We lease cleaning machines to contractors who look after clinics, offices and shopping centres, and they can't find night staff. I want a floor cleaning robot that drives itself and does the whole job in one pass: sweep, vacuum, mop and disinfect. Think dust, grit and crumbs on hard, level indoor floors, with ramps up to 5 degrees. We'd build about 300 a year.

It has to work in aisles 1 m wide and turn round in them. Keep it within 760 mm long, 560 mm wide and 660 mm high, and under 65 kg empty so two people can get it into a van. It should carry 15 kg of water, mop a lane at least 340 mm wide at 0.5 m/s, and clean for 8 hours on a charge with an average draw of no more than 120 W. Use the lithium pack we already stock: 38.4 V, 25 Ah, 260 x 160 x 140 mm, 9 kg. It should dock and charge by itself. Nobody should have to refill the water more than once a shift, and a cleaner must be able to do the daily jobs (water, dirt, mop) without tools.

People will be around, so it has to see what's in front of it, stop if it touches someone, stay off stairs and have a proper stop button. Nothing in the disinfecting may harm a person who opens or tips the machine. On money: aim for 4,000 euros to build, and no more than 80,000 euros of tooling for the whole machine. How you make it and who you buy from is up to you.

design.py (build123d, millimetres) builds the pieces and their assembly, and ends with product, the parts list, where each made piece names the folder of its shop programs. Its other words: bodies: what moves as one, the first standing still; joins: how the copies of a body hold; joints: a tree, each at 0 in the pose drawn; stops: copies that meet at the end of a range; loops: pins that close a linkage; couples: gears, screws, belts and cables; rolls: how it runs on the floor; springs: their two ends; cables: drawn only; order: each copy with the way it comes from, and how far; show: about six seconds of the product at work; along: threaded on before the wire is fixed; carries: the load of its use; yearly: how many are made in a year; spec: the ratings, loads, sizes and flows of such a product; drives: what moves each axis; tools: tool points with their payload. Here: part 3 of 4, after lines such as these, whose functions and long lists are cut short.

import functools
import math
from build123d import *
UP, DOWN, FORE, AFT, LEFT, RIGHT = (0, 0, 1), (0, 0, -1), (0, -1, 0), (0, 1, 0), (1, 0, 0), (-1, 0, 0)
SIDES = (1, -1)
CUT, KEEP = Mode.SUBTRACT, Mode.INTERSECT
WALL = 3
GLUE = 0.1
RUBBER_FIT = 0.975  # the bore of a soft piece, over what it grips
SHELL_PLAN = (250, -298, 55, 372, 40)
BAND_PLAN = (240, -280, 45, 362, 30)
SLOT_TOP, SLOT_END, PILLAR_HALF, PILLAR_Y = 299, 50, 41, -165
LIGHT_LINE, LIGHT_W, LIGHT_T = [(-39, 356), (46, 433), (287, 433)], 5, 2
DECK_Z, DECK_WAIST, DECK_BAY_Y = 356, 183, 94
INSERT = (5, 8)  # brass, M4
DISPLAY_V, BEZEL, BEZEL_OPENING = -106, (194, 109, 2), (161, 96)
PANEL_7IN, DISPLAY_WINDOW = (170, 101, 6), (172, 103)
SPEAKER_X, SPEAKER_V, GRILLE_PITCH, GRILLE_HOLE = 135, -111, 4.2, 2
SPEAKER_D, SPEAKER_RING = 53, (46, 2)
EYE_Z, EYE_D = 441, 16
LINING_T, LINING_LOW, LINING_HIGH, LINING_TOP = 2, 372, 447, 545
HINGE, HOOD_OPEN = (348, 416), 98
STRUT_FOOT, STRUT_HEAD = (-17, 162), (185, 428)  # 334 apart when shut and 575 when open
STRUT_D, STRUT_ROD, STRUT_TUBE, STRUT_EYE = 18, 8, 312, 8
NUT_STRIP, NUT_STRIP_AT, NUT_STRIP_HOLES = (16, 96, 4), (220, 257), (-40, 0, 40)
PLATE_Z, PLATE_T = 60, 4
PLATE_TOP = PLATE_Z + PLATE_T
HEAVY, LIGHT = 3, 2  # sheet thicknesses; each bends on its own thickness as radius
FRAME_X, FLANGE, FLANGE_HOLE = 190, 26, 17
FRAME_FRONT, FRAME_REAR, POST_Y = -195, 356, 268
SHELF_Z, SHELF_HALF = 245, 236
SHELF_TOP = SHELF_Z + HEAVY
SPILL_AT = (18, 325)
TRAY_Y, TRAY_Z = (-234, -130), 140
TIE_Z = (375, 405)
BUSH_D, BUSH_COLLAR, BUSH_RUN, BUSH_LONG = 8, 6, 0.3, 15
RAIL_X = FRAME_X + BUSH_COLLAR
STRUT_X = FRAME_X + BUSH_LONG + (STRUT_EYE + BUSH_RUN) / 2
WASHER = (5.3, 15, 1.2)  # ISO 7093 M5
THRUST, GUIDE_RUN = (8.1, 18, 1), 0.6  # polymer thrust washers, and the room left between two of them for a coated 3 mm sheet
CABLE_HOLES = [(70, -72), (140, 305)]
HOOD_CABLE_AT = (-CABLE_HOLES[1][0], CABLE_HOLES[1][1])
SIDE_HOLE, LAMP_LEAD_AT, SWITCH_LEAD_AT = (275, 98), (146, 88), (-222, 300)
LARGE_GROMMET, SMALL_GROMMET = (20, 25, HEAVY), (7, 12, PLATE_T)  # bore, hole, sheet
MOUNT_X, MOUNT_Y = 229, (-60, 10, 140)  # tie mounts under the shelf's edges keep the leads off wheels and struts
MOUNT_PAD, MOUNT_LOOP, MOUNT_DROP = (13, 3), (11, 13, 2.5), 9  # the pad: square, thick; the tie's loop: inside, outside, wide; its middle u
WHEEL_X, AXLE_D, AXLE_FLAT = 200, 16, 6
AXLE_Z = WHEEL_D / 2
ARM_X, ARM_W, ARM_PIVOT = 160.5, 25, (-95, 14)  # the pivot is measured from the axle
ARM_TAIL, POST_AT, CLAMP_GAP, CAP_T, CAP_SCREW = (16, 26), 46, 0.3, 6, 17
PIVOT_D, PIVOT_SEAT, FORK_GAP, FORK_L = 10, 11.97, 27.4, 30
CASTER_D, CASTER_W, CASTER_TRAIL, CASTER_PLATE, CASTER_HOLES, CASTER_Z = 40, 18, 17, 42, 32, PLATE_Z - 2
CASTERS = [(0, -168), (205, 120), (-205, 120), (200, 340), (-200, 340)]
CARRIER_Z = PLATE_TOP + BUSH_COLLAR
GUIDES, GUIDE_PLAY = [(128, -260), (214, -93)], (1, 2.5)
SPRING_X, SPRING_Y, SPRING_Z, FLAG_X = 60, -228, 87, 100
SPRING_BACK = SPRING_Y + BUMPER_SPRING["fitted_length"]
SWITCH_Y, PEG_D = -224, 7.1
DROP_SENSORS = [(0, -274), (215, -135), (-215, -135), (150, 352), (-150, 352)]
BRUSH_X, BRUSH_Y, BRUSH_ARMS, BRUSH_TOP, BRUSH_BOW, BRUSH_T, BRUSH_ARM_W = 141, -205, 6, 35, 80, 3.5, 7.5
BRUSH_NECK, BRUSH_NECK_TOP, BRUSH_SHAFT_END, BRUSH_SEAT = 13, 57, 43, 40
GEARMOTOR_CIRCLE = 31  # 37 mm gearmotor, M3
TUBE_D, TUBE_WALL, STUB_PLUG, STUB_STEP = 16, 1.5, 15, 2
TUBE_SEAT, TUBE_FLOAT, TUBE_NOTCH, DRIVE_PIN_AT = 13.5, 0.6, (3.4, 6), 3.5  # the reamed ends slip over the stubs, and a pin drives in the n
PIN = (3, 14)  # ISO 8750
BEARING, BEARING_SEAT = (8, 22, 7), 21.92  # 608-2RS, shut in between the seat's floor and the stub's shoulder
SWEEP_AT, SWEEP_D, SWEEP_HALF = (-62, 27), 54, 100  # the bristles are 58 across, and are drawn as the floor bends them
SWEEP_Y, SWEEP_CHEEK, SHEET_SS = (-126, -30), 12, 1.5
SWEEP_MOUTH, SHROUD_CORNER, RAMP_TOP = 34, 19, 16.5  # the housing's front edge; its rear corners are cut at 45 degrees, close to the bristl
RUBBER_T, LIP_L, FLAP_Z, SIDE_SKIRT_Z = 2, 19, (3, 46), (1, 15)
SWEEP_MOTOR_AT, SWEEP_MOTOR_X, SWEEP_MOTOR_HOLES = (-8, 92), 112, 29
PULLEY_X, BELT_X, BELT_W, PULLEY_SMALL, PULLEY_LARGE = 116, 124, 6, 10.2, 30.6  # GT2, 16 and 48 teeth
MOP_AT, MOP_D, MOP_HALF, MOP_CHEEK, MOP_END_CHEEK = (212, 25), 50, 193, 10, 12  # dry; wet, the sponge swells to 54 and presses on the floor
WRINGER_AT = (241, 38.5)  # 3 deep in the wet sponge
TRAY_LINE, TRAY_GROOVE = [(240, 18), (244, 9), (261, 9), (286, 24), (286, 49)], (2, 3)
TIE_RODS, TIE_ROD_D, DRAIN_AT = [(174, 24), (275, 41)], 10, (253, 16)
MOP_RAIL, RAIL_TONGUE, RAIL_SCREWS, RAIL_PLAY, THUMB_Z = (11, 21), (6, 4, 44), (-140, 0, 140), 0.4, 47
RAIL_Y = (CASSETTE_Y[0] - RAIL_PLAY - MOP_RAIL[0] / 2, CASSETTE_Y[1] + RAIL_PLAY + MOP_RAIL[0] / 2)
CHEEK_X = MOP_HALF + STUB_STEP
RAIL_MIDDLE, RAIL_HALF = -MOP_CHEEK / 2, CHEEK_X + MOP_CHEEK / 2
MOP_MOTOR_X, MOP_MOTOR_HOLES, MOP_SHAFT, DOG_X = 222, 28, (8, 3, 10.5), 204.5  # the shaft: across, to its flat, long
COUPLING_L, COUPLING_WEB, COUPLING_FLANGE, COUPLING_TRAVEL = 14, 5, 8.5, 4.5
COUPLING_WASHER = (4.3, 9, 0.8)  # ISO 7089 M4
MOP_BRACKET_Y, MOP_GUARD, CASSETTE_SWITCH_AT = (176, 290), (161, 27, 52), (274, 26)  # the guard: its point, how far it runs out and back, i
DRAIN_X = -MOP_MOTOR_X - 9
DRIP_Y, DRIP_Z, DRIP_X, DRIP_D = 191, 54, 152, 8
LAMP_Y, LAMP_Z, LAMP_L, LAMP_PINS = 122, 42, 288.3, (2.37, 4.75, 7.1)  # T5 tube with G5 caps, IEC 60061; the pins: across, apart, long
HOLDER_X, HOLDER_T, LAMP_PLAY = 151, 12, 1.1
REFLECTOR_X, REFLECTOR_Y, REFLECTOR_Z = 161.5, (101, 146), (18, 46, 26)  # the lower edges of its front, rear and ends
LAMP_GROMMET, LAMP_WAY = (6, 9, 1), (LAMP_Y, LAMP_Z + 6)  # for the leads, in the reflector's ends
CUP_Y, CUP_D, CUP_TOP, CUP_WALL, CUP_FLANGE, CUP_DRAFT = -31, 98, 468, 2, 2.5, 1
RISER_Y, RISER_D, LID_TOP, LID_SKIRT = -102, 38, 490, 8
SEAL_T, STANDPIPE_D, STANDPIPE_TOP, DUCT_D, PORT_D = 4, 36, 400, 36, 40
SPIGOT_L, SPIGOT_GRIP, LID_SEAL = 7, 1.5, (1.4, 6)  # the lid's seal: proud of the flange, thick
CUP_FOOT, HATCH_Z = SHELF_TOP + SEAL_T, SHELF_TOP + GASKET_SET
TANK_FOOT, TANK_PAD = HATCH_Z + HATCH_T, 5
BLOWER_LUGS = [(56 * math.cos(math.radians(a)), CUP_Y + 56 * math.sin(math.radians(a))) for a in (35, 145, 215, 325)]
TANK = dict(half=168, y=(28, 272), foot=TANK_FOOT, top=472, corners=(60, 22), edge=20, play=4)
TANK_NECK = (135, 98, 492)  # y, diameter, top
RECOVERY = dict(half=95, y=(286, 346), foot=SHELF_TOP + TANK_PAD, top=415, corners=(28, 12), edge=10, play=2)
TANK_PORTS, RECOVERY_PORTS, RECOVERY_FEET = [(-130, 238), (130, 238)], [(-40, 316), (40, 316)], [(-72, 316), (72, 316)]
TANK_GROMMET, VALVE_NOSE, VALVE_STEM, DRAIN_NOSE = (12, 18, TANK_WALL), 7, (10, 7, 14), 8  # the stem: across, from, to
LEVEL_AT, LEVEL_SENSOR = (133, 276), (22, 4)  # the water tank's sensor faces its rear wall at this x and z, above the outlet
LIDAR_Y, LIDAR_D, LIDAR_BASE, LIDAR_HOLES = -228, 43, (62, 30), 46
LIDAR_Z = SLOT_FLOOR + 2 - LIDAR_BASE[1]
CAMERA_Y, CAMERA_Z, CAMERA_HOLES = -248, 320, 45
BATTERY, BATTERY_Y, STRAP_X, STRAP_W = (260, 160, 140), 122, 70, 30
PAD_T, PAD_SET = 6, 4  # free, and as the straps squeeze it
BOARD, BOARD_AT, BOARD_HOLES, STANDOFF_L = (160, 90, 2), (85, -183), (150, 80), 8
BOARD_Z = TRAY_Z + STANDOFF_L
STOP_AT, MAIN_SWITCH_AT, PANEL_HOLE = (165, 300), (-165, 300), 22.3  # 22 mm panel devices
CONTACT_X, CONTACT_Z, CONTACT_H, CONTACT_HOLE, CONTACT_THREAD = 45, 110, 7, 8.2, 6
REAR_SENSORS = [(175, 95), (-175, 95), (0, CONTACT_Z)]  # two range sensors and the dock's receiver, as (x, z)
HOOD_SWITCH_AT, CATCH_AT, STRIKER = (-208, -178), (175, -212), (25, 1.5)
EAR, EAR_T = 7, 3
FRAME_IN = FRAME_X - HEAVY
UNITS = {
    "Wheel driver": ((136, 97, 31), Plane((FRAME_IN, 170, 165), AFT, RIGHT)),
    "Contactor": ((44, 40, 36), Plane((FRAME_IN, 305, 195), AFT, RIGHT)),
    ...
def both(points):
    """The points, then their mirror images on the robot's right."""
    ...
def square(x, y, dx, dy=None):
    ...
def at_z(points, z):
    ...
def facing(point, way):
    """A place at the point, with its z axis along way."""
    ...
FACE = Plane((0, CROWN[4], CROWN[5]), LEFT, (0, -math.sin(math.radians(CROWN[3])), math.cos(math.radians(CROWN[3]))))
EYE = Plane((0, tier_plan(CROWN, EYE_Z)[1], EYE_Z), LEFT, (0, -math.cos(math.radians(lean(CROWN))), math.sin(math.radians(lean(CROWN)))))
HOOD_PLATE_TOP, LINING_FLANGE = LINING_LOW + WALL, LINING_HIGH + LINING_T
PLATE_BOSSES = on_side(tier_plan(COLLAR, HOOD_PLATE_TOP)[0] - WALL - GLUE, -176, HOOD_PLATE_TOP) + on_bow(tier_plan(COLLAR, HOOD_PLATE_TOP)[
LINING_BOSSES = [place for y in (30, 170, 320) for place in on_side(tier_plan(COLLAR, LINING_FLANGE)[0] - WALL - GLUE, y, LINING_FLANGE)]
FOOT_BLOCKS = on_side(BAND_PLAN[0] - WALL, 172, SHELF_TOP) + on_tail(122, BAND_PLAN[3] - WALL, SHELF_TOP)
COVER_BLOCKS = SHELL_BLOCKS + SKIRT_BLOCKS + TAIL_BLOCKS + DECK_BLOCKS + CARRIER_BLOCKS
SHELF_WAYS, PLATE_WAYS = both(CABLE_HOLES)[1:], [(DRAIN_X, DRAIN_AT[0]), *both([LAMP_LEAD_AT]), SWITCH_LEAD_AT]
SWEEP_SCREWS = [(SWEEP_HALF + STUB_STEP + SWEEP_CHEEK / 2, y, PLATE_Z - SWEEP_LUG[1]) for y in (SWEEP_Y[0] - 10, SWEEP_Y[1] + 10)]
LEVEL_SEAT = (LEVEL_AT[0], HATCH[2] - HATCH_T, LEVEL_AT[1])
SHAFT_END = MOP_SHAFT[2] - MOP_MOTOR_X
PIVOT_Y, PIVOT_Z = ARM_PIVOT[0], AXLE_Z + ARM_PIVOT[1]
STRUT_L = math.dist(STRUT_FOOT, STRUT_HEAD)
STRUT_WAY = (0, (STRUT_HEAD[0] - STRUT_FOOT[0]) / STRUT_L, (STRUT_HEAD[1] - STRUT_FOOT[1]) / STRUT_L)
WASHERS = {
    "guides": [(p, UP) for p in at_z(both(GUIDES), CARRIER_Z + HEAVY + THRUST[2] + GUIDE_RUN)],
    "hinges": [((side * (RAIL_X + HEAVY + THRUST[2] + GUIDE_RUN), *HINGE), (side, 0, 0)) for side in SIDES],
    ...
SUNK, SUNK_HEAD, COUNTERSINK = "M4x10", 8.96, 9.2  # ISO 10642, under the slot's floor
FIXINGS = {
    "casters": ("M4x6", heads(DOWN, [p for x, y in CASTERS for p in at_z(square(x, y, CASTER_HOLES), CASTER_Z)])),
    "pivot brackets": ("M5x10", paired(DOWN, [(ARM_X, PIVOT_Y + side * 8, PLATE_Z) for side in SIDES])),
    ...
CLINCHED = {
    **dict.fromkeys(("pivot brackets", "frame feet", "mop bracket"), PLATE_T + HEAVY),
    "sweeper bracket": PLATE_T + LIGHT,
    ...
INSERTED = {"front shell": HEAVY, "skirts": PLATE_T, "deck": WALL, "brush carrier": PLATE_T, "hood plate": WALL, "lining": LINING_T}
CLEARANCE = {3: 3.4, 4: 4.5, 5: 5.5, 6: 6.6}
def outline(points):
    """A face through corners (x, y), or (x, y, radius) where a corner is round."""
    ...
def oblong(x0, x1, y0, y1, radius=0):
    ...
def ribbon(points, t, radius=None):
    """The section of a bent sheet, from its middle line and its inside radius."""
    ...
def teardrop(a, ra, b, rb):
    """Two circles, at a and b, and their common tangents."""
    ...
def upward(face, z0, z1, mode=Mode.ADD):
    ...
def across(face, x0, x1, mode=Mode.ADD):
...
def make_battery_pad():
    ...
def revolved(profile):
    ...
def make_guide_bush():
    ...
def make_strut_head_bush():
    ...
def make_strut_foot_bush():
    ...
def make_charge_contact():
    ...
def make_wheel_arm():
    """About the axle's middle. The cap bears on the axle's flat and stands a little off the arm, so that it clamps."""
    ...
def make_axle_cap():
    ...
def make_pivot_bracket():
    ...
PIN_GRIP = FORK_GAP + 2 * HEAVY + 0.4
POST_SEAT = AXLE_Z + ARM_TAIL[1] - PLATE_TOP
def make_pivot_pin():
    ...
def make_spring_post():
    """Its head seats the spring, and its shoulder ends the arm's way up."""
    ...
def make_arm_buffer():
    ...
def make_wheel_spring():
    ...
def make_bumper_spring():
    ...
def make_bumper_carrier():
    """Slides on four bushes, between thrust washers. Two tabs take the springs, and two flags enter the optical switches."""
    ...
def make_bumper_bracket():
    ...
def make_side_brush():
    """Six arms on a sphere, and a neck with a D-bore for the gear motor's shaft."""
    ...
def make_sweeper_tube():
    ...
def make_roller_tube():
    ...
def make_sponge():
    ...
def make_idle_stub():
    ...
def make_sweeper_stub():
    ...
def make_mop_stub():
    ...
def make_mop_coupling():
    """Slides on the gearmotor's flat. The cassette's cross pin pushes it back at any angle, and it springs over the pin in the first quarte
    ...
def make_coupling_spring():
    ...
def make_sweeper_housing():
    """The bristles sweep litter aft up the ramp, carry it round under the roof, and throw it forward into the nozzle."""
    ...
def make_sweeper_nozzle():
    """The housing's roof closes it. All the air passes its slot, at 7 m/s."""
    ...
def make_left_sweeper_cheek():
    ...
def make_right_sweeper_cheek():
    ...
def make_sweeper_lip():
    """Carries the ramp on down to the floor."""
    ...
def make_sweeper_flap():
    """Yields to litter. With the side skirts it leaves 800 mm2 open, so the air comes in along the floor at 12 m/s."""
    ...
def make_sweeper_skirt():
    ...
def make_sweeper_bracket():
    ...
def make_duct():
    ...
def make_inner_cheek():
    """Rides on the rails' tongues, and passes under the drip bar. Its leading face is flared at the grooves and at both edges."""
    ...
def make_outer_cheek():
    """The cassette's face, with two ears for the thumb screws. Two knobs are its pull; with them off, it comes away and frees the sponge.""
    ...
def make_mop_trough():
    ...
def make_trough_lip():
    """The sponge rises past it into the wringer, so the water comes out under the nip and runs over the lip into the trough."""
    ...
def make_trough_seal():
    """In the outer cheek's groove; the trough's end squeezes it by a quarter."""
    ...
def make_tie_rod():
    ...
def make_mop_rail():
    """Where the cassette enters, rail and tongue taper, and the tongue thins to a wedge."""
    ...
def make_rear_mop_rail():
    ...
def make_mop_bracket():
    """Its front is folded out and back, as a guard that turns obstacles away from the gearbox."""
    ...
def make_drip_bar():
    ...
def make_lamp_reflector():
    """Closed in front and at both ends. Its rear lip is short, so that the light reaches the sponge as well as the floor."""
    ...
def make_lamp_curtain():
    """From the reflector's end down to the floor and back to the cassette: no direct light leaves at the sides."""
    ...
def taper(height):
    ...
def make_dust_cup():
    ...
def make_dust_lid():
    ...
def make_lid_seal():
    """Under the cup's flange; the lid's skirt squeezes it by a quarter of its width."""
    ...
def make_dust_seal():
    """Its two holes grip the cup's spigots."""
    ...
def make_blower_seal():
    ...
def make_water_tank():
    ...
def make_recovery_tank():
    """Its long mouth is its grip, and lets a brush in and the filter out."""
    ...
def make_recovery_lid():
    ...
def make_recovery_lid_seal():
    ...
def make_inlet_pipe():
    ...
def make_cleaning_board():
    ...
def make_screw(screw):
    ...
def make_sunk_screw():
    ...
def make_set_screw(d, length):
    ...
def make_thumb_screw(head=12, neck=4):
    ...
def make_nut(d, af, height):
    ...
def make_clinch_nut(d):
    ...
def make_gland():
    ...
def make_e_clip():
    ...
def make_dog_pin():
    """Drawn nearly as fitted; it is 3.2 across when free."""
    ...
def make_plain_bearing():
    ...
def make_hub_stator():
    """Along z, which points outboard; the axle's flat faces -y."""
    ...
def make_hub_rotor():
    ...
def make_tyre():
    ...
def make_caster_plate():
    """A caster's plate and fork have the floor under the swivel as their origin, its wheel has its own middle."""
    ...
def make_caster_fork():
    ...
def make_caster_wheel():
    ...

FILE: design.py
def make_strut_cylinder():
    """From the middle of its eye along z; the eye's axis is x."""
    with BuildPart() as part:
        strut_eye()
        turned([(0, 6), (3.5, 6), (3.5, 14), (STRUT_D / 2, 14, 2), (STRUT_D / 2, STRUT_TUBE, 1), (STRUT_ROD / 2 + 0.05, STRUT_TUBE), (STRUT_ROD / 2 + 0.05, 20), (0, 20)])
    return part.part


def make_strut_rod():
    with BuildPart() as part:
        strut_eye()
        pegs([(0, 0, -6)], DOWN, STRUT_ROD - 0.1, STRUT_L - 32)
    return part.part


def strut_eye():
    pegs([(-STRUT_EYE / 2, 0, 0)], LEFT, 16, STRUT_EYE)
    holes([(-STRUT_EYE / 2, 0, 0)], LEFT, BUSH_D + 0.05, STRUT_EYE)


GEARMOTOR_HOLES = [(GEARMOTOR_CIRCLE / 2 * math.cos(k * math.tau / 3), GEARMOTOR_CIRCLE / 2 * math.sin(k * math.tau / 3), 0) for k in range(3)]


def make_brush_motor():
    """It stands on its face; the shaft points down."""
    with BuildPart() as part:
        turned([(3.05, -4), (6, -4), (6, 0), (18.5, 0), (18.5, 26), (17, 26), (17, 64, 2), (5, 64), (5, 67), (0, 67), (0, 10.2), (3.05, 10.2)])
        holes(GEARMOTOR_HOLES, UP, 3, 6)
    return part.part


def make_brush_shaft():
    end = BRUSH_SHAFT_END - PLATE_TOP
    with BuildPart() as part:
        pegs([(0, 0, end)], UP, 6, 10 - end)
        brick(-4, 4, -4, -2.5, end, -6, CUT)
        holes([(0, 0, end)], UP, 3, 8)
    return part.part


def make_sweeper_motor():
    with BuildPart() as part:
        turned([(2.55, 3), (8.75, 3), (8.75, 0), (21, 0, 1.5), (21, -64, 1.5), (8, -64), (8, -68), (0, -68), (0, -10.2), (2.55, -10.2)])
        holes([(side * SWEEP_MOTOR_HOLES / 2, 0, 0) for side in SIDES], DOWN, 4, 6)
    return part.part


def make_sweeper_shaft():
    with BuildPart() as part:
        pegs([(0, 0, -10)], UP, 5, BELT_X + BELT_W + 11 - SWEEP_MOTOR_X)
    return part.part


def make_pulley(seat, bore, hub):
    """Hub first along z, with a tapped hole for a set screw toward +y."""
    start, end = BELT_X - PULLEY_X - 0.3, BELT_X - PULLEY_X + BELT_W + 0.3
    with BuildPart() as part:
        turned([(bore / 2, 0), (hub / 2, 0), (hub / 2, start - 1), (seat / 2 + 2, start - 1), (seat / 2 + 2, start), (seat / 2, start), (seat / 2, end), (seat / 2 + 2, end), (seat / 2 + 2, end + 1), (bore / 2, end + 1)])
        holes([(0, 0, 3.5)], AFT, 3, hub)
    return part.part


def make_belt():
    with BuildPart() as part:
        for grown, mode in ((1.3, Mode.ADD), (0, CUT)):
            across(teardrop(SWEEP_AT, PULLEY_LARGE / 2 + grown, SWEEP_MOTOR_AT, PULLEY_SMALL / 2 + grown), BELT_X, BELT_X + BELT_W, mode)
    return part.part


def make_roller_brush():
    """A plastic core with six herringbone rows of bristles, which lead litter to the duct in the middle."""
    with BuildPart() as part:
        with BuildSketch() as section:
            Circle(13)
            with PolarLocations(SWEEP_D / 4 + 2, 6):
                Rectangle(SWEEP_D / 2 - 4.2, 3)
        add(Solid.extrude_linear_with_rotation(section.face(), (0, 0, 0), (0, 0, SWEEP_HALF), -60))
        mirror(about=Plane.XY.offset(SWEEP_HALF))
        holes([(0, 0, 0)], UP, TUBE_D + 0.1, 2 * SWEEP_HALF)
    return part.part


def make_mop_motor():
    """A worm gearbox with its output along z and its motor toward +y."""
    with BuildPart() as part:
        upward(oblong(-20, 20, -19, 40, 4), -24, 0)
        pegs([(0, 40, -8.5)], AFT, 31, 57)
        holes([(0, 0, 0)], DOWN, 8.1, 12.2)
        holes(at_z(square(0, 0, MOP_MOTOR_HOLES), 0), DOWN, 4, 7)
    return part.part


def make_mop_shaft():
    d, flat, length = MOP_SHAFT
    with BuildPart() as part:
        pegs([(0, 0, -12)], UP, d, 12 + length)
        brick(-d, d, -d, -flat, 0.5, length, CUT)
        holes([(0, 0, length)], DOWN, 4, 10)
    return part.part


def make_lamp_tube():
    d, apart, length = LAMP_PINS
    with BuildPart() as part:
        pegs([(0, 0, 0)], UP, 16, LAMP_L)
        for z, way in ((0, DOWN), (LAMP_L, UP)):
            pegs([(side * apart / 2, 0, z) for side in SIDES], way, d, length)
    return part.part


def make_lamp_holder():
    """About the tube's axis; the tube lies toward -x. Its pins go up the slot, and a quarter turn locks them in the contacts."""
    (d, apart, length), face, top = LAMP_PINS, (LAMP_L + LAMP_PLAY) / 2 - HOLDER_X, PLATE_Z - 1 - LAMP_Z
    with BuildPart() as part:
        across(outline([(-10, -10, 9), (10, -10, 9), (10, top), (-10, top)]), face, face + HOLDER_T)
        holes([(face, 0, 0)], LEFT, apart + d, length + 0.5)
        brick(face, face + length + 0.5, -1.4, 1.4, -10, 0, CUT)
        holes([(0, 0, top)], DOWN, 3, 9)
    return part.part


def make_drip_elbow():
    """A bulkhead elbow about the drip bar's axis; the bar lies toward -x."""
    top = PLATE_Z - DRIP_Z
    with BuildPart() as part:
        brick(-10, 6, -6, 6, -6, top)
        turned([(0, top), (3, top), (3, top + 11), (2.4, top + 11), (2.4, top + 22), (0, top + 22)])
        holes([(-10, 0, 0)], LEFT, DRIP_D, 7)
        holes([(-3, 0, 0)], LEFT, 3, 4.5)
        holes([(0, 0, 0)], UP, 3, top + 22)
    return part.part


def barrel(d, length, head, height, tail=None, bore=0):
    """A threaded barrel that points to -z from the face of its head; tail: the diameter and length of what stands on the head."""
    r, stem = bore / 2, tail or (head - 2, 0.5)
    return revolved([(r, -length), (d / 2, -length), (d / 2, 0), (head / 2, 0), (head / 2, height), (stem[0] / 2, height), (stem[0] / 2, height + stem[1]), (r, height + stem[1])])


def make_grommet(bore, hole, t):
    r, lip = hole / 2, hole / 2 + 1
    return revolved([(bore / 2, -1.5), (lip, -1.5, 0.8), (lip, 0), (r, 0), (r, t), (lip, t), (lip, t + 1.5, 0.8), (bore / 2, t + 1.5)])


def make_tie_mount():
    half, (inside, outside, wide) = MOUNT_PAD[0] / 2, MOUNT_LOOP
    with BuildPart() as part:
        brick(-half, half, -half, half, -MOUNT_PAD[1], 0)
        pegs([(0, -wide / 2, -MOUNT_DROP)], AFT, outside, wide)
        holes([(0, -wide / 2, -MOUNT_DROP)], AFT, inside, wide)
    return part.part


def make_drain_socket():
    """An elbow on a bulkhead thread, with a funnel for the plug, and its nipple toward +y."""
    z, r = -MOP_MOTOR_X - DRAIN_X, DRAIN_NOSE / 2
    with BuildPart() as part:
        add(barrel(12, 9, 15, 14))
        pegs([(0, 0, z)], AFT, 6, 20)
        turned([(0, -9), (r + 1.2, -9), (r, -7), (r, 0), (0, 0)], mode=CUT)
        holes([(0, 0, -9)], UP, 5, 12 + z)
        holes([(0, 0, z)], AFT, 4.5, 20)
    return part.part


def make_drain_plug():
    """Its nose is tapered and rides on its O-rings; its other end takes the strainer."""
    r = DRAIN_NOSE / 2 - 0.2
    return revolved([(3, -MOP_CHEEK), (4, -MOP_CHEEK), (4, 0), (6, 0), (6, 3), (r, 3), (r, 12), (r - 1, 15), (2.25, 15), (2.25, -3), (3, -3)])


def make_strainer():
    return revolved([(2.6, 0), (3.02, 0), (3.02, 130), (0, 130), (0, 129.5), (2.6, 129.5)])


def make_tank_socket():
    """Its spigot points up, into the tank's valve."""
    r = VALVE_NOSE / 2 - 0.1
    return revolved([(2, -22), (3, -22), (3, -10), (6, -10), (6, 0), (8, 0), (8, 1.5), (r, 1.5), (r, 11), (2.6, 14), (2, 14)])


def make_spill_drain():
    return revolved([(3.5, -22), (5, -22), (5, -10), (6, -10), (6, 0), (8, 0), (8, 1), (3.5, 1)])

def make_tank_valve():
    """About the tank's underside. Nothing stands out but a flat flange, wider than the hole, with a funnel for the socket's spigot."""
    seat, bore, (d, low, top) = TANK_GROMMET[0] / 2 + 0.5, VALVE_NOSE / 2, VALVE_STEM
    r = d / 2 + 0.04
    with BuildPart() as part:
        turned([(7.5, -3.3), (12, -3.3), (12, -1.5), (seat, -1.5), (seat, 5.5), (seat + 0.4, 5.5), (seat - 0.5, low), (r, low), (r, top - 1), (r - 0.5, top), (bore, top), (bore, 1.5), (5.5, -1.5)])
        holes([(-d, 0, low + 2.5)], LEFT, 3, 2 * d)
    return part.part


def make_water_filter():
    """Its rubber neck is pushed over the outlet valve, and lifts the pleats above the sludge."""
    r = RUBBER_FIT * VALVE_STEM[0] / 2
    return revolved([(r, 0), (8, 0), (8, 25), (13, 25), (13, 140, 3), (0, 140), (0, 135), (r, 135)])


def make_hood_plug():
    return revolved([(6, 0), (7.5, 0), (7.5, 12), (6.5, 12), (6.5, 32), (4.5, 40), (0, 40), (0, 8.5), (6, 8.5)])


def make_disc(d, t):
    return revolved([(0, 0), (d / 2, 0), (d / 2, t), (0, t)])


def make_catch_magnet():
    """It stands on its threaded bush."""
    top = LINING_LOW - STRIKER[1] - DECK_Z - WALL
    return revolved([(2, 0), (4, 0), (4, top - 6), (11, top - 6), (11, top, 1), (0, top), (0, 7), (2, 7)])


def make_stop_button():
    return revolved([(0, -42), (10.5, -42), (10.5, -12), (11, -12), (11, 0), (14, 0), (14, 4), (9, 4), (9, 9), (18, 9), (18, 14, 2), (10, 17, 8), (0, 17)])


def make_blower():
    """It hangs under the shelf, with its inlet on top and its outlet toward -x."""
    with BuildPart() as part:
        turned([(0, -6), (16, -6), (16, 0), (48, 0, 4), (48, -32, 4), (26, -32), (26, -58, 3), (0, -58)])
        brick(-66, 0, -15, 15, -30, -8)
        brick(-66, -50, -13, 13, -28, -10, CUT)
        lugs = [(x, y - CUP_Y, 2) for x, y in BLOWER_LUGS]
        for x, y, _ in lugs:
            upward(teardrop((0.8 * x, 0.8 * y), 8, (x, y), 6), -3, 0)
        pegs(lugs, DOWN, 10, 3)
        holes(lugs, DOWN, CLEARANCE[4], 5)
    return part.part


def make_dust_filter():
    """A pleated cartridge whose rubber neck is pushed over the standpipe."""
    top = STANDPIPE_D / 2 - taper(STANDPIPE_TOP - CUP_FOOT - CUP_WALL)
    with BuildPart() as part:
        upward(outline([((31 - 6 * (k % 2)) * math.cos(k * math.tau / 48), (31 - 6 * (k % 2)) * math.sin(k * math.tau / 48)) for k in range(48)]), -10, 55)
        pegs([(0, 0, -15), (0, 0, 55)], UP, 64, 5)
        turned([(0, -15), (top + taper(15), -15), (RUBBER_FIT * top, -12), (RUBBER_FIT * top, 0), (top - 1.5, 0), (top - 1.5, 55), (0, 55)], mode=CUT)
    return part.part


def make_tank_cap():
    """A ribbed push-on cap, about the top of its neck."""
    r, ribs = TANK_NECK[1] / 2, 30
    with BuildPart() as part:
        turned([(r + 0.5, -14), (r + 3.5, -14), (r + 3.5, 6, 3), (0, 6), (0, 0), (RUBBER_FIT * r, 0), (RUBBER_FIT * r, -11)])
        pegs([((r + 3.2) * math.cos(k * math.tau / ribs), (r + 3.2) * math.sin(k * math.tau / ribs), -14) for k in range(ribs)], UP, 3.6, 16)
        across(outline([(-22, 5), (44, 5), (11, 25, 40)]), -6, 6)
    return part.part


def make_battery():
    with BuildPart() as part:
        Box(*BATTERY, align=(Align.CENTER, Align.CENTER, Align.MIN))
        fillet(part.edges(), 4)
        brick(100, 122, 50, 66, BATTERY[2], BATTERY[2] + 10)
    return part.part


def make_lidar():
    side, height = LIDAR_BASE
    with BuildPart() as part:
        upward(oblong(-side / 2, side / 2, -side / 2, side / 2, 5), 0, height)
        turned([(0, height), (LIDAR_D / 2, height), (LIDAR_D / 2, SLOT_TOP - 3 - LIDAR_Z, 3), (0, SLOT_TOP - 3 - LIDAR_Z)])
        holes(at_z(square(0, 0, LIDAR_HOLES), 0), UP, 3, 7)
    return part.part


def make_depth_camera():
    with BuildPart() as part:
        lengthwise(oblong(-45, 45, -12.5, 12.5, 11), -25, 0)
        holes([(x, -25, 0) for x in (-32, -8, 18, 33)], AFT, 8, 1)
        holes([(side * CAMERA_HOLES / 2, 0, 0) for side in SIDES], FORE, 3, 6)
    return part.part


def make_bumper_switch():
    """A slotted optical switch, about the foot of its mouth."""
    slot = CARRIER_Z - PLATE_TOP - 1
    with BuildPart() as part:
        brick(-7, 7, 0, 18, 0, slot + HEAVY + 7)
        brick(-7, 7, 0, 10, slot, slot + HEAVY + 2, CUT)
        brick(-11, 11, 12, 29, 0, LIGHT)
        holes([(side * 6, 24, 0) for side in SIDES], UP, CLEARANCE[3], LIGHT)
    return part.part


def make_display():
    length, width, t = PANEL_7IN
    with BuildPart() as part:
        upward(oblong(-length / 2, length / 2, -width / 2, width / 2, 4), -t, 0)
        upward(oblong(*(way * (size / 2 - 0.2) for size in BEZEL_OPENING for way in (-1, 1)), 1), 0, BEZEL[2] - 0.2)
        brick(-55, 55, -35, 25, -t - 7, -t)
    return part.part


def make_speaker():
    r = SPEAKER_D / 2
    return revolved([(0, -5), (8, -6), (r - 4, 0), (r, 0), (r, -3), (r - 4, -3), (15, -11), (15, -20), (0, -20)])


def make_light_strip():
    with BuildPart() as part:
        upward(ribbon(LIGHT_LINE, LIGHT_W, 90), 0, LIGHT_T)
    return part.part


def cased_unit(name, kind, channels=(0,)):
    """A case on a foot with two ears: finned, plain, or round like a pump."""
    (length, width, height), _ = UNITS[name]
    with BuildPart() as part:
        upward(oblong(-length / 2 - 2 * EAR, length / 2 + 2 * EAR, -9, 9, 3), 0, EAR_T)
        holes([(side * (length / 2 + EAR), 0, 0) for side in SIDES], UP, CLEARANCE[4], EAR_T)
        if kind == "round":
            brick(-length / 2, length / 2, -8, 8, 0, height / 2)
            pegs([(-length / 2, 0, height - width / 2)], LEFT, width - 4, length)
            pegs([(length / 2 - 26, 0, height - width / 2)], LEFT, width, 26)
            pegs([(length / 2 - x, y, height - 6) for x in (6, 20) for y in channels], UP, 6, 16)
        else:
            upward(oblong(-length / 2, length / 2, -width / 2, width / 2, 3), 0, height)
        if kind == "finned":
            with Locations((0, 0, height)), GridLocations(1, 7, 1, int(width / 7) - 1):
                Box(length, 4, 12, mode=CUT)
    return part.part


# Places of the parts that are used more than once

SCREW_KINDS = sorted({screw for screw, _ in FIXINGS.values()})


def screw_places(screw):
    return [facing(p, way) for kind, seats in FIXINGS.values() if kind == screw for p, way in seats]


def nut_joints(d):
    return [name for name in CLINCHED if screw_size(FIXINGS[name][0])[0] == d]


def nut_places(d):
    return [facing(Vector(p) - Vector(way) * CLINCHED[name], -Vector(way)) for name in nut_joints(d) for p, way in FIXINGS[name][1]]


def insert_places():
    return [facing(Vector(p) - Vector(way) * under, way) for name, under in INSERTED.items() for p, way in FIXINGS[name][1]]


def outboard(x, at, side, y_dir=UP):
    """A place on a cross axis, with its z pointing to that side and its y up."""
    return Plane((x, *at), Vector(y_dir).cross(Vector(side, 0, 0)), (side, 0, 0)).location


WHEELS = [outboard(side * WHEEL_X, (0, AXLE_Z), side) for side in SIDES]
STRUT_FEET = [Plane((side * STRUT_X, *STRUT_FOOT), LEFT, STRUT_WAY).location for side in SIDES]
STRUT_HEADS = [Plane((side * STRUT_X, *STRUT_HEAD), LEFT, STRUT_WAY).location for side in SIDES]
ROLLERS = [(SWEEP_HALF, SWEEP_AT), (MOP_HALF, MOP_AT), (MOP_HALF, WRINGER_AT)]
ROLLER_BEARINGS = [outboard(side * (half + STUB_STEP), at, side) for half, at in ROLLERS for side in SIDES]
IDLE_STUBS = [outboard(-SWEEP_HALF, SWEEP_AT, -1), outboard(MOP_HALF, MOP_AT, 1), outboard(MOP_HALF, WRINGER_AT, 1), outboard(-MOP_HALF, WRINGER_AT, -1)]
PULLEY_HUBS = (13, 18)
COUPLING_X = SHAFT_END - COUPLING_WEB
# The mop's cross pin, then the pins that drive the sweeper's and the mop's tube
PINS = [Pos(-DOG_X, MOP_AT[0], MOP_AT[1] - PIN[1] / 2)] + [Pos(side * (half - DRIVE_PIN_AT), y, z + TUBE_D / 2 - 0.1 - PIN[1]) for side, (half, (y, z)) in zip(SIDES, ROLLERS)]
LIP_FOOT = SWEEP_Y[1] - SHEET_SS / 2 - RAMP_TOP + (SHEET_SS / 2 + RUBBER_T) * math.sqrt(2)
TROUGH_EDGE = Plane((0, *TRAY_LINE[0]), LEFT, Vector(0, *TRAY_LINE[0]) - Vector(0, *TRAY_LINE[1])).location
GUIDE_SEATS = [Pos(x, y, PLATE_TOP) for x, y in both(GUIDES)] + [outboard(side * FRAME_X, HINGE, side) for side in SIDES]
THRUST_SEATS = [place * Pos(0, 0, z) for z in (BUSH_COLLAR - THRUST[2], BUSH_COLLAR + HEAVY) for place in GUIDE_SEATS] + [outboard(-MOP_MOTOR_X, MOP_AT, 1)]
REAR_SEATS = [facing((x, SHELL_PLAN[3], z), AFT) for x, z in REAR_SENSORS]
CASSETTE_SWITCH, HOOD_SOCKET = outboard(HEAVY - MOP_MOTOR_X, CASSETTE_SWITCH_AT, 1), Pos(*HOOD_CABLE_AT, DECK_Z + WALL)
VALVES = [Pos(x, y, tank["foot"]) for tank, ports in ((TANK, TANK_PORTS), (RECOVERY, RECOVERY_PORTS)) for x, y in ports]
PIN_X = ARM_X - FORK_GAP / 2 - HEAVY
SENSOR_NUTS = {
    "drop": [Pos(x, y, PLATE_TOP) for x, y in DROP_SENSORS],
    "deck": [Pos(*at, DECK_Z - 4) for at in (HOOD_SWITCH_AT, HOOD_CABLE_AT)],
    "eye": [EYE.location * Pos(0, 0, -WALL - 4 - GLUE)],
    "cassette": [CASSETTE_SWITCH * Pos(0, 0, -HEAVY - 4)],
    "rear": [place * Pos(0, 0, -WALL - 4) for place in REAR_SEATS],
}
SOCKET_AT, DRAIN_SOCKET = TANK_PORTS + RECOVERY_PORTS, outboard(-MOP_MOTOR_X, DRAIN_AT, -1)
GLANDS = [(Pos(*CABLE_HOLES[1], DECK_Z + WALL), WALL), (facing((*HOOD_CABLE_AT, LINING_TOP), DOWN), LINING_T)]
PANEL_DEVICES = [Plane((x, BAND_PLAN[3], z), LEFT, AFT).location for x, z in (STOP_AT, MAIN_SWITCH_AT)]

if __name__ == "__main__":
    assembly = Compound(children=[
        Location() * make_base_plate(),  # Base plate-1
        Location() * make_left_frame(),  # Left frame-1
        Location() * make_right_frame(),  # Right frame-1
        Location() * make_shelf(),  # Shelf-1
        Location() * make_hatch(),  # Hatch-1
        Location() * make_hatch_gasket(),  # Hatch gasket-1
        Location() * make_drip_kerb(),  # Drip kerb-1
        Pos(*SPILL_AT, SHELF_TOP) * make_spill_drain(),  # Spill drain-1
        Pos(*SPILL_AT, PLATE_Z) * make_grommet(*TANK_GROMMET),  # Spill grommet-1
        Location() * make_rear_tie(),  # Rear tie-1
        Location() * make_electronics_tray(),  # Electronics tray-1
        *[place * make_grommet(*LARGE_GROMMET) for place in [Pos(x, y, SHELF_Z) for x, y in SHELF_WAYS] + [outboard(-FRAME_IN, SIDE_HOLE, -1)]],  # Large grommet
        *[Pos(x, y, PLATE_Z) * make_grommet(*SMALL_GROMMET) for x, y in PLATE_WAYS],  # Small grommet
        *[Pos(side * MOUNT_X, y, SHELF_Z) * make_tie_mount() for side in SIDES for y in MOUNT_Y],  # Tie mount
        *[place * make_gland() for place, _ in GLANDS],  # Cable gland
        *[place * Pos(0, 0, -wall - 6) * make_nut(12, 18, 6) for place, wall in GLANDS],  # Gland nut
        HOOD_SOCKET * barrel(12, 16, 16, 3, (12, 8)),  # Hood socket-1
        HOOD_SOCKET * Pos(0, 0, 3) * make_hood_plug(),  # Hood plug-1
        Location() * make_hood(),  # Hood-1
        Location() * make_hood_lining(),  # Hood lining-1
        Location() * make_hood_plate(),  # Hood plate-1
        *[place * piece for piece in [make_hood_boss()] for place in PLATE_BOSSES + LINING_BOSSES],  # Hood boss
        Location() * make_left_hood_rail(),  # Left hood rail-1
        Location() * make_right_hood_rail(),  # Right hood rail-1
        *[Pos(x, y, LINING_FLANGE) * make_nut_strip() for x, y in both([NUT_STRIP_AT])],  # Nut strip
        FACE.location * Pos(0, DISPLAY_V, GLUE) * make_bezel(),  # Bezel-1
        FACE.location * Pos(0, DISPLAY_V, GLUE) * make_display(),  # Display-1
        *[FACE.location * Pos(side * SPEAKER_X, SPEAKER_V, -WALL - SPEAKER_RING[1]) * make_speaker_ring() for side in SIDES],  # Speaker ring
        *[FACE.location * Pos(side * SPEAKER_X, SPEAKER_V, -WALL - SPEAKER_RING[1]) * make_speaker() for side in SIDES],  # Speaker
        EYE.location * barrel(12, 22, EYE_D, 1),  # Eye camera-1
        *[place * make_strut_cylinder() for place in STRUT_FEET],  # Strut cylinder
        *[place * make_strut_rod() for place in STRUT_HEADS],  # Strut rod
        *[outboard(side * FRAME_X, STRUT_FOOT, side) * make_strut_foot_bush() for side in SIDES],  # Strut foot bush
        *[outboard(side * (RAIL_X + HEAVY), STRUT_HEAD, side) * make_strut_head_bush() for side in SIDES],  # Strut head bush
        *[place * make_guide_bush() for place in GUIDE_SEATS],  # Guide bush
        *[place * ring(*THRUST) for place in THRUST_SEATS],  # Thrust washer
        *[facing(p, way) * ring(*WASHER) for seats in WASHERS.values() for p, way in seats],  # Washer
        Location() * make_front_shell(),  # Front shell-1
        Location() * make_bumper_strip(),  # Bumper strip-1
        Location() * make_bumper_carrier(),  # Bumper carrier-1
        Location() * make_bumper_bracket(),  # Bumper bracket-1
        *[facing((side * SPRING_X, SPRING_Y, SPRING_Z), AFT) * make_bumper_spring() for side in SIDES],  # Bumper spring
        *[facing(p, way) * ring(5, PEG_D, 8) for y, way in ((SPRING_Y - HEAVY, AFT), (SPRING_BACK + LIGHT, FORE)) for p in both([(SPRING_X, y, SPRING_Z)])],  # Spring peg
        *[Pos(side * FLAG_X, SWITCH_Y, PLATE_TOP) * make_bumper_switch() for side in SIDES],  # Bumper switch
        Location() * make_left_skirt(),  # Left skirt-1
        Location() * make_right_skirt(),  # Right skirt-1
        Location() * make_rear_skirt(),  # Rear skirt-1
        *[facing((side * CONTACT_X, SHELL_PLAN[3], CONTACT_Z), AFT) * make_charge_contact() for side in SIDES],  # Charge contact
        *[place * barrel(12, 28, 16, 4) for place in REAR_SEATS[:2]],  # Range sensor
        REAR_SEATS[2] * barrel(12, 20, 16, 4),  # Dock receiver-1
        *[place * piece for piece in [make_cover_block()] for place in COVER_BLOCKS],  # Cover block
        *[place * piece for piece in [make_foot_block()] for place in FOOT_BLOCKS],  # Foot block
        Location() * make_left_side_panel(),  # Left side panel-1
        Location() * make_right_side_panel(),  # Right side panel-1
        Location() * make_rear_panel(),  # Rear panel-1
        Location() * make_camera_window(),  # Camera window-1
        Location() * make_slot_floor(),  # Slot floor-1
        Location() * make_slot_wall(),  # Slot wall-1
        Location() * make_slot_roof(),  # Slot roof-1
        Location() * make_deck(),  # Deck-1
        *[Plane.YZ.offset(x).location * make_light_strip() for x in (BAND_PLAN[0], -BAND_PLAN[0] - LIGHT_T)],  # Light strip
        PANEL_DEVICES[0] * make_stop_button(),  # Emergency stop button-1
        PANEL_DEVICES[1] * barrel(22, 36, 28, 3, (20, 3)),  # Main switch-1
        *[place * Pos(0, 0, -WALL - 5) * make_nut(22, 26, 5) for place in PANEL_DEVICES],  # Panel nut
        Pos(*HOOD_SWITCH_AT, DECK_Z + WALL) * barrel(12, 26, 16, 3, (6, LINING_LOW - DECK_Z - WALL - 3)),  # Hood switch-1
        *[Pos(x, y, DECK_Z + WALL) * make_catch_magnet() for x, y in both([CATCH_AT])],  # Catch magnet
        *[facing((x, y, LINING_LOW), DOWN) * make_disc(*STRIKER) for x, y in both([CATCH_AT])],  # Striker
        *[facing((x, y, PLATE_Z), DOWN) * barrel(12, 28, 16, 4) for x, y in DROP_SENSORS],  # Drop sensor
        *[place * make_nut(12, 16, 4) for places in SENSOR_NUTS.values() for place in places],  # Sensor nut
        Location() * make_lidar_bracket(),  # Lidar bracket-1
        Pos(0, LIDAR_Y, LIDAR_Z) * make_lidar(),  # Lidar-1
        Pos(0, LIDAR_Y, SHELF_Z - HEAVY) * make_lidar_seal(),  # Lidar seal-1
        Location() * make_camera_bracket(),  # Camera bracket-1
        Pos(0, CAMERA_Y, CAMERA_Z) * make_depth_camera(),  # Depth camera-1
        *[place * make_hub_stator() for place in WHEELS],  # Hub motor stator
        *[place * make_hub_rotor() for place in WHEELS],  # Hub motor rotor
        *[place * make_tyre() for place in WHEELS],  # Tyre
        *[Pos(side * ARM_X, 0, AXLE_Z) * make_wheel_arm() for side in SIDES],  # Wheel arm
        *[Pos(side * ARM_X, 0, AXLE_Z - AXLE_FLAT - CAP_T) * make_axle_cap() for side in SIDES],  # Axle cap
        *[Pos(side * ARM_X, PIVOT_Y, PLATE_TOP) * make_pivot_bracket() for side in SIDES],  # Pivot bracket
        *[outboard(side * ARM_X + way * ARM_W / 2, (PIVOT_Y, PIVOT_Z), way) * make_plain_bearing() for side in SIDES for way in SIDES],  # Plain bearing
        *[outboard(side * PIN_X, (PIVOT_Y, PIVOT_Z), side) * make_pivot_pin() for side in SIDES],  # Pivot pin
        *[outboard(side * (PIN_X + PIN_GRIP + 0.05), (PIVOT_Y, PIVOT_Z), side) * Rot(0, 0, -90) * make_e_clip() for side in SIDES],  # E-clip
        *[Pos(side * ARM_X, POST_AT, PLATE_TOP) * make_spring_post() for side in SIDES],  # Spring post
        *[Pos(side * ARM_X, POST_AT, PLATE_TOP) * make_arm_buffer() for side in SIDES],  # Arm buffer
        *[Pos(side * ARM_X, POST_AT, PLATE_TOP + POST_SEAT) * make_wheel_spring() for side in SIDES],  # Wheel spring
        *[Pos(x, y, 0) * piece for piece in [make_caster_plate()] for x, y in CASTERS],  # Caster plate
        *[Pos(x, y, 0) * piece for piece in [make_caster_fork()] for x, y in CASTERS],  # Caster fork
        *[outboard(x, (y + CASTER_TRAIL, CASTER_D / 2), 1) * make_caster_wheel() for x, y in CASTERS],  # Caster wheel
        Location() * make_brush_carrier(),  # Brush carrier-1
        *[Pos(side * BRUSH_X, BRUSH_Y, PLATE_TOP) * make_brush_motor() for side in SIDES],  # Brush gearmotor
        *[Pos(side * BRUSH_X, BRUSH_Y, PLATE_TOP) * make_brush_shaft() for side in SIDES],  # Brush gearmotor shaft
        *[Pos(side * BRUSH_X, BRUSH_Y, 0) * piece for piece in [make_side_brush()] for side in SIDES],  # Side brush
        Location() * make_sweeper_housing(),  # Sweeper housing-1
        Location() * make_left_sweeper_cheek(),  # Left sweeper cheek-1
        Location() * make_right_sweeper_cheek(),  # Right sweeper cheek-1
        Location() * make_sweeper_nozzle(),  # Sweeper nozzle-1
        Pos(0, LIP_FOOT, 0) * Rot(-45, 0, 0) * Pos(0, -RUBBER_T, 0) * make_sweeper_lip(),  # Sweeper lip-1
        Pos(0, SWEEP_Y[0] - RUBBER_T, 0) * make_sweeper_flap(),  # Sweeper flap-1
        *[Pos(side * (SWEEP_HALF + STUB_STEP + SWEEP_CHEEK), sum(SWEEP_Y) / 2, 0) * Rot(0, 0, -side * 90) * make_sweeper_skirt() for side in SIDES],  # Sweeper skirt
        outboard(SWEEP_HALF - TUBE_FLOAT / 2, SWEEP_AT, -1) * make_sweeper_tube(),  # Sweeper tube-1
        outboard(-SWEEP_HALF, SWEEP_AT, 1) * make_roller_brush(),  # Roller brush-1
        outboard(SWEEP_HALF, SWEEP_AT, 1) * make_sweeper_stub(),  # Sweeper stub-1
        *[place * make_idle_stub() for place in IDLE_STUBS],  # Idle stub
        *[place * ring(BEARING[0], 12.5, BEARING[2]) for place in ROLLER_BEARINGS],  # Bearing inner ring
        *[place * ring(13, BEARING[1], BEARING[2]) for place in ROLLER_BEARINGS],  # Bearing outer ring
        Location() * make_sweeper_bracket(),  # Sweeper bracket-1
        outboard(SWEEP_MOTOR_X, SWEEP_MOTOR_AT, 1) * make_sweeper_motor(),  # Sweeper motor-1
        outboard(SWEEP_MOTOR_X, SWEEP_MOTOR_AT, 1) * make_sweeper_shaft(),  # Sweeper motor shaft-1
        outboard(PULLEY_X, SWEEP_MOTOR_AT, 1) * make_pulley(PULLEY_SMALL, 5, PULLEY_HUBS[0]),  # Motor pulley-1
        outboard(PULLEY_X, SWEEP_AT, 1, DOWN) * make_pulley(PULLEY_LARGE, BEARING[0], PULLEY_HUBS[1]),  # Roller pulley-1
        facing((PULLEY_X + 3.5, SWEEP_MOTOR_AT[0], SWEEP_MOTOR_AT[1] + 6.5), UP) * make_set_screw(3, 4),  # Pulley screw, thread lock-1
        facing((PULLEY_X + 3.5, SWEEP_AT[0], SWEEP_AT[1] - 8), DOWN) * make_set_screw(3, 4),  # Pulley screw, thread lock-2
        Location() * make_belt(),  # Belt-1
        Pos(0, RISER_Y, PLATE_Z) * make_duct(),  # Duct-1
        Pos(0, CUP_Y, SHELF_Z - 2) * make_blower(),  # Blower-1
        Pos(0, CUP_Y, SHELF_Z - 2) * make_blower_seal(),  # Blower seal-1
        Pos(0, 0, SHELF_TOP) * make_dust_seal(),  # Dust seal-1
        Location() * make_dust_cup(),  # Dust cup-1
        Pos(0, 0, CUP_TOP - CUP_WALL - LID_SEAL[1]) * make_lid_seal(),  # Lid seal-1
        Pos(0, CUP_Y, STANDPIPE_TOP) * make_dust_filter(),  # Dust filter-1
        Location() * make_dust_lid(),  # Dust lid-1
        Pos(RAIL_MIDDLE, RAIL_Y[0], 0) * make_mop_rail(),  # Mop rail-1
        Pos(RAIL_MIDDLE, RAIL_Y[1], 0) * make_rear_mop_rail(),  # Rear mop rail-1
        Location() * make_inner_cheek(),  # Inner cheek-1
        Location() * make_outer_cheek(),  # Outer cheek-1
        Location() * make_mop_trough(),  # Mop trough-1
        TROUGH_EDGE * Pos(0, SHEET_SS / 2, 0) * make_trough_lip(),  # Trough lip-1
        Location() * make_trough_seal(),  # Trough seal-1
        *[outboard(-CHEEK_X, at, 1) * make_tie_rod() for at in TIE_RODS],  # Tie rod
        *[outboard(TUBE_FLOAT / 2 - MOP_HALF, at, 1) * make_roller_tube() for at in (MOP_AT, WRINGER_AT)],  # Roller tube
        outboard(-MOP_HALF, MOP_AT, 1) * make_sponge(),  # Sponge-1
        outboard(-MOP_HALF, MOP_AT, -1) * make_mop_stub(),  # Mop stub-1
        *[place * make_dog_pin() for place in PINS],  # Dog pin
        outboard(-CHEEK_X - MOP_CHEEK, DRAIN_AT, -1) * make_drain_plug(),  # Drain plug-1
        outboard(3 - CHEEK_X - MOP_CHEEK, DRAIN_AT, 1) * make_strainer(),  # Strainer-1
        DRAIN_SOCKET * make_drain_socket(),  # Drain socket-1
        *[place * make_thumb_screw() for place in [outboard(CHEEK_X + MOP_END_CHEEK, (y, THUMB_Z), 1) for y in RAIL_Y] + [facing(p, DOWN) for p in both(SWEEP_SCREWS)[2:]]],  # Thumb screw
        *[outboard(CHEEK_X + MOP_END_CHEEK, at, 1) * make_thumb_screw(20, 14) for at in TIE_RODS],  # Cassette knob
        CASSETTE_SWITCH * barrel(12, 14, 16, 3, (6, MOP_MOTOR_X - HEAVY - CHEEK_X - MOP_CHEEK - 3)),  # Cassette switch-1
        Location() * make_mop_bracket(),  # Mop bracket-1
        outboard(-MOP_MOTOR_X, MOP_AT, 1) * make_mop_motor(),  # Mop gearmotor-1
        outboard(-MOP_MOTOR_X, MOP_AT, 1) * make_mop_shaft(),  # Mop gearmotor shaft-1
        outboard(COUPLING_X, MOP_AT, 1) * make_mop_coupling(),  # Mop coupling-1

        outboard(THRUST[2] - MOP_MOTOR_X, MOP_AT, 1) * make_coupling_spring(),  # Coupling spring-1
        outboard(SHAFT_END, MOP_AT, 1) * ring(*COUPLING_WASHER),  # Coupling washer-1
        Pos(0, DRIP_Y, DRIP_Z) * make_drip_bar(),  # Drip bar-1
        *[Pos(side * DRIP_X, DRIP_Y, DRIP_Z) * Rot(0, 0, 90 - side * 90) * make_drip_elbow() for side in SIDES],  # Drip elbow
        *[Pos(side * DRIP_X, DRIP_Y, PLATE_TOP) * make_nut(6, 10, 5.2) for side in SIDES],  # Nut M6
        Pos(DRIP_X, DRIP_Y, PLATE_Z + 22) * revolved([(2.3, -8), (3.8, -8), (3.8, 2, 1), (0, 2), (0, 0), (2.3, 0)]),  # Flushing cap-1
        Location() * make_lamp_reflector(),  # Lamp reflector-1
        *[Pos(x, 0, 0) * make_lamp_curtain() for x in (REFLECTOR_X + 0.5, -REFLECTOR_X - 0.5 - RUBBER_T)],  # Lamp curtain
        *[outboard(side * (REFLECTOR_X - 0.5), LAMP_WAY, side) * make_grommet(*LAMP_GROMMET) for side in SIDES],  # Lamp grommet
        *[Pos(side * HOLDER_X, LAMP_Y, LAMP_Z) * Rot(0, 0, 90 - side * 90) * make_lamp_holder() for side in SIDES],  # Lamp holder
        outboard(-LAMP_L / 2, (LAMP_Y, LAMP_Z), 1) * make_lamp_tube(),  # UVC lamp-1
        Location() * make_water_tank(),  # Water tank-1
        Location() * make_recovery_tank(),  # Recovery tank-1
        Pos(0, TANK_NECK[0], TANK_NECK[2]) * make_tank_cap(),  # Tank cap-1
        Location() * make_recovery_lid(),  # Recovery lid-1
        Location() * make_recovery_lid_seal(),  # Recovery lid seal-1
        VALVES[2] * Pos(0, 0, VALVE_STEM[1]) * make_water_filter(),  # Water filter-1
        VALVES[3] * Pos(0, 0, VALVE_STEM[1]) * make_inlet_pipe(),  # Inlet pipe-1
        *[place * make_grommet(*TANK_GROMMET) for place in VALVES],  # Tank grommet
        *[place * make_tank_valve() for place in VALVES],  # Tank valve
        *[Pos(x, y, SHELF_TOP) * make_tank_socket() for x, y in SOCKET_AT],  # Tank socket
        *[place * make_nut(12, 16, 4) for place in [Pos(x, y, SHELF_Z - 4) for x, y in (*SOCKET_AT, SPILL_AT)] + [DRAIN_SOCKET * Pos(0, 0, -HEAVY - 4)]],  # Socket nut
        *[facing((x, y, SHELF_TOP), DOWN) * revolved([(0, 0), (10, 0), (8.4, -TANK_PAD), (0, -TANK_PAD)]) for x, y in RECOVERY_FEET],  # Tank foot
        *[place * make_disc(*LEVEL_SENSOR) for place in (facing(LEVEL_SEAT, FORE), facing((0, FRAME_REAR - 3 - LIGHT / 2, sum(TIE_Z) / 2), FORE))],  # Level sensor
        *[Pos(side * STRAP_X, BATTERY_Y, PLATE_TOP) * make_battery_pad() for side in SIDES],  # Battery pad
        Pos(0, BATTERY_Y, PLATE_TOP + PAD_SET) * make_battery(),  # Battery-1
        *[Pos(side * STRAP_X, BATTERY_Y, PLATE_TOP) * make_battery_strap() for side in SIDES],  # Battery strap
        *[Pos(x, y, TRAY_Z) * ring(3, 4.2, STANDOFF_L) for x, y in square(*BOARD_AT, *BOARD_HOLES)],  # Standoff
        Pos(*BOARD_AT, BOARD_Z) * make_cleaning_board(),  # Cleaning board-1
        UNITS["Computer"][1].location * cased_unit("Computer", "finned"),  # Computer-1
        UNITS["Wheel driver"][1].location * cased_unit("Wheel driver", "finned"),  # Wheel driver-1
        UNITS["Contactor"][1].location * cased_unit("Contactor", "plain"),  # Contactor-1
        UNITS["Fuse holder"][1].location * cased_unit("Fuse holder", "plain"),  # Fuse holder-1
        UNITS["Motor converter"][1].location * cased_unit("Motor converter", "finned"),  # Motor converter-1
        UNITS["Logic converter"][1].location * cased_unit("Logic converter", "finned"),  # Logic converter-1
        UNITS["Ballast"][1].location * cased_unit("Ballast", "plain"),  # Ballast-1
        UNITS["Feed pump"][1].location * cased_unit("Feed pump", "round", (-8, 8)),  # Feed pump-1
        UNITS["Recovery pump"][1].location * cased_unit("Recovery pump", "round"),  # Recovery pump-1
        UNITS["Charge diode"][1].location * cased_unit("Charge diode", "finned"),  # Charge diode-1
        UNITS["Tilt switch"][1].location * cased_unit("Tilt switch", "plain"),  # Tilt switch-1
        *[place * piece for piece in [revolved([(2, -INSERT[1]), (INSERT[0] / 2, -INSERT[1]), (INSERT[0] / 2, 0), (2, 0)])] for place in insert_places()],  # Insert
        *[place * make_clinch_nut(4) for place in nut_places(4)],  # Clinch nut M4
        *[place * make_clinch_nut(5) for place in nut_places(5)],  # Clinch nut M5
        *[place * make_sunk_screw() for place in screw_places(SUNK)],  # Screw M4x10, locking patch
        *[place * make_screw("M3x6") for place in screw_places("M3x6")],  # Screw M3x6, locking patch
        *[place * make_screw("M3x8") for place in screw_places("M3x8")],  # Screw M3x8, locking patch
        *[place * make_screw("M3x12") for place in screw_places("M3x12")],  # Screw M3x12, locking patch
        *[place * make_screw("M4x6") for place in screw_places("M4x6")],  # Screw M4x6, locking patch
        *[place * make_screw("M4x8") for place in screw_places("M4x8")],  # Screw M4x8, locking patch
        *[place * make_screw("M4x12") for place in screw_places("M4x12")],  # Screw M4x12, locking patch
        *[place * make_screw("M4x16") for place in screw_places("M4x16")],  # Screw M4x16, locking patch
        *[place * make_screw("M4x20") for place in screw_places("M4x20")],  # Screw M4x20, locking patch
        *[place * make_screw("M4x25") for place in screw_places("M4x25")],  # Screw M4x25, locking patch
        *[place * make_screw("M5x10") for place in screw_places("M5x10")],  # Screw M5x10, locking patch
        *[place * make_screw("M5x16") for place in screw_places("M5x16")],  # Screw M5x16, locking patch
        *[place * make_screw("M5x18") for place in screw_places("M5x18")],  # Screw M5x18, locking patch
        *[place * make_screw("M5x22") for place in screw_places("M5x22")],  # Screw M5x22, locking patch
        *[place * make_screw("M5x30") for place in screw_places("M5x30")],  # Screw M5x30, locking patch
        *[place * make_screw("M6x20") for place in screw_places("M6x20")],  # Screw M6x20, locking patch
    ])


# The product

def copies(name, *numbers):
    return [f"{name}-{k}" for k in numbers]


def every(name, count):
    return copies(name, *range(1, count + 1))


def screws(*names, way=None):
    """The copies of the screws in these joints, or only those that face one way."""
    found = []
    for name in names:
        screw, seats = FIXINGS[name]
        before = sum(len(other) for kind, other in list(FIXINGS.values())[:list(FIXINGS).index(name)] if kind == screw)
        found += [f"Screw {screw}, locking patch-{before + k + 1}" for k, (_, faces) in enumerate(seats) if way in (None, faces)]
    return found


def nuts(name, side=None):
    """The copies of a joint's clinch nuts, or those on one side of the robot."""
    d = screw_size(FIXINGS[name][0])[0]
    before = sum(len(FIXINGS[other][1]) for other in nut_joints(d)[:nut_joints(d).index(name)])
    return [f"Clinch nut M{d}-{before + k + 1}" for k, (p, _) in enumerate(FIXINGS[name][1]) if side is None or side * p[0] > 0]


def washers(name, way=None):
    before = sum(len(seats) for seats in list(WASHERS.values())[:list(WASHERS).index(name)])
    return [f"Washer-{before + k + 1}" for k, (_, faces) in enumerate(WASHERS[name]) if way in (None, faces)]


def blocks(places):
    return [f"Cover block-{k + 1}" for k, place in enumerate(COVER_BLOCKS) if any(place is other for other in places)]


def inserts(name):
    before = sum(len(FIXINGS[other][1]) for other in list(INSERTED)[:list(INSERTED).index(name)])
    return [f"Insert-{before + k + 1}" for k in range(len(FIXINGS[name][1]))]


def sensor_nuts(name):
    before = sum(len(places) for places in list(SENSOR_NUTS.values())[:list(SENSOR_NUTS).index(name)])
    return [f"Sensor nut-{before + k + 1}" for k in range(len(SENSOR_NUTS[name]))]


def made(material, finish, *names):
    return {name: {"folder": name.lower().replace(" ", "_"), "material": material, "finish": finish} for name in names}


def bought(what, finish, material, grams, *threads):
    return {"bought": what, "finish": finish, "material": material, "grams": grams, **({"threads": list(threads)} if threads else {})}


def thread(d, start, way, length, male=False, pitch=None):
    return {"male": male, "d": d, "pitch": pitch or {3: 0.5, 4: 0.7, 5: 0.8, 6: 1}.get(d, 1), "from": list(start), "to": list(Vector(start) + Vector(way) * length)}


def stem(d, length, pitch=None):
    return thread(d, (0, 0, 0), DOWN, length, True, pitch)


WHITE, DARK, BLACK, GREY, STEEL = "#f4f4f4 plastic", "#454545 plastic", "#1c1c1c plastic", "#77777a plastic", "#2a2a2c paint"
HUB_MOTOR = "brushless hub motor 5.5 inch, 36 V 100 W, 5 N m rated, 12 N m peak, with spring-applied brake 4 N m, Hall sensors and 1024-line encoder"
BRUSH_MOTOR = "37 mm spur gear motor 24 V 8 W, 30:1, 150 rpm, 0.4 N m, with suppression capacitors"
SWEEPER_MOTOR = "775 DC motor 24 V 25 W, 3000 rpm, 0.08 N m, with suppression capacitors"
MOP_MOTOR = "sealed flat worm gear motor IP65, 24 V 25 W, 100:1, 60 rpm, 1.6 N m, with suppression capacitors"
CASTER = "swivel plate castor, 40 mm polyurethane wheel, 30 kg"
ROLLER_BEARING = "sealed stainless ball bearing 608-2RS, clearance C3"
GAS_SPRING = "gas spring 8/18 with eyes, stroke 245, 575 extended, 30 N, for any position, with end damping"
A2 = {"finish": "stainless steel", "material": "stainless steel 304"}

pieces = {
    **made("ABS", WHITE, "Hood", "Front shell", "Left skirt", "Right skirt", "Rear skirt", "Hood boss"),
    **made("ABS", DARK, "Left side panel", "Right side panel", "Rear panel", "Deck", "Hatch", "Bezel", "Cover block", "Foot block", "Inner cheek", "Outer cheek", "Left sweeper cheek", "Right sweeper cheek", "Duct",
           "Sweeper nozzle", "Recovery lid", "Inlet pipe"),
    **made("ABS", "#303030 plastic", "Slot floor", "Slot wall", "Slot roof", "Brush carrier"),
    **made("ABS", BLACK, "Hood lining"),
    **made("ABS", GREY, "Hood plate", "Dust lid"),
    **made("ABS", "#8e8e92 plastic", "Dust cup"),
    **made("acrylic", "#505052 plastic", "Camera window"),  # tinted, clear to infrared
    **made("rubber EPDM", "#484848 rubber", "Bumper strip", "Sweeper lip", "Sweeper flap", "Sweeper skirt", "Trough lip", "Lamp curtain", "Arm buffer"),
    **made("foam", "black", "Speaker ring", "Dust seal", "Lid seal", "Blower seal", "Battery pad", "Hatch gasket", "Drip kerb", "Lidar seal", "Trough seal", "Recovery lid seal"),  # closed-cell
    **made("foam", "#5d7f9c", "Sponge"),  # PVA sponge
    **made("PA6", "#d8d8d8 plastic", "Side brush"),
    **made("HDPE", "#dcdcdc plastic", "Water tank", "Recovery tank"),
    **made("mild steel S235", STEEL, "Base plate", "Left frame", "Right frame", "Shelf", "Rear tie", "Electronics tray", "Left hood rail", "Right hood rail", "Bumper carrier", "Bumper bracket",
           "Lidar bracket", "Camera bracket", "Battery strap", "Pivot bracket", "Axle cap", "Sweeper bracket", "Mop bracket", "Nut strip"),
    **made("stainless steel 304", "stainless steel", "Sweeper housing", "Mop trough", "Sweeper tube", "Roller tube", "Drip bar"),
    **made("stainless steel 303", "stainless steel", "Pivot pin", "Spring post", "Idle stub", "Sweeper stub", "Mop stub", "Mop coupling"),
    **made("brass C360", "brass", "Guide bush", "Strut head bush", "Strut foot bush"),
    **made("brass C360", "nickel", "Charge contact"),
    **made("aluminium 6061-T6", "aluminium", "Wheel arm", "Tie rod"),
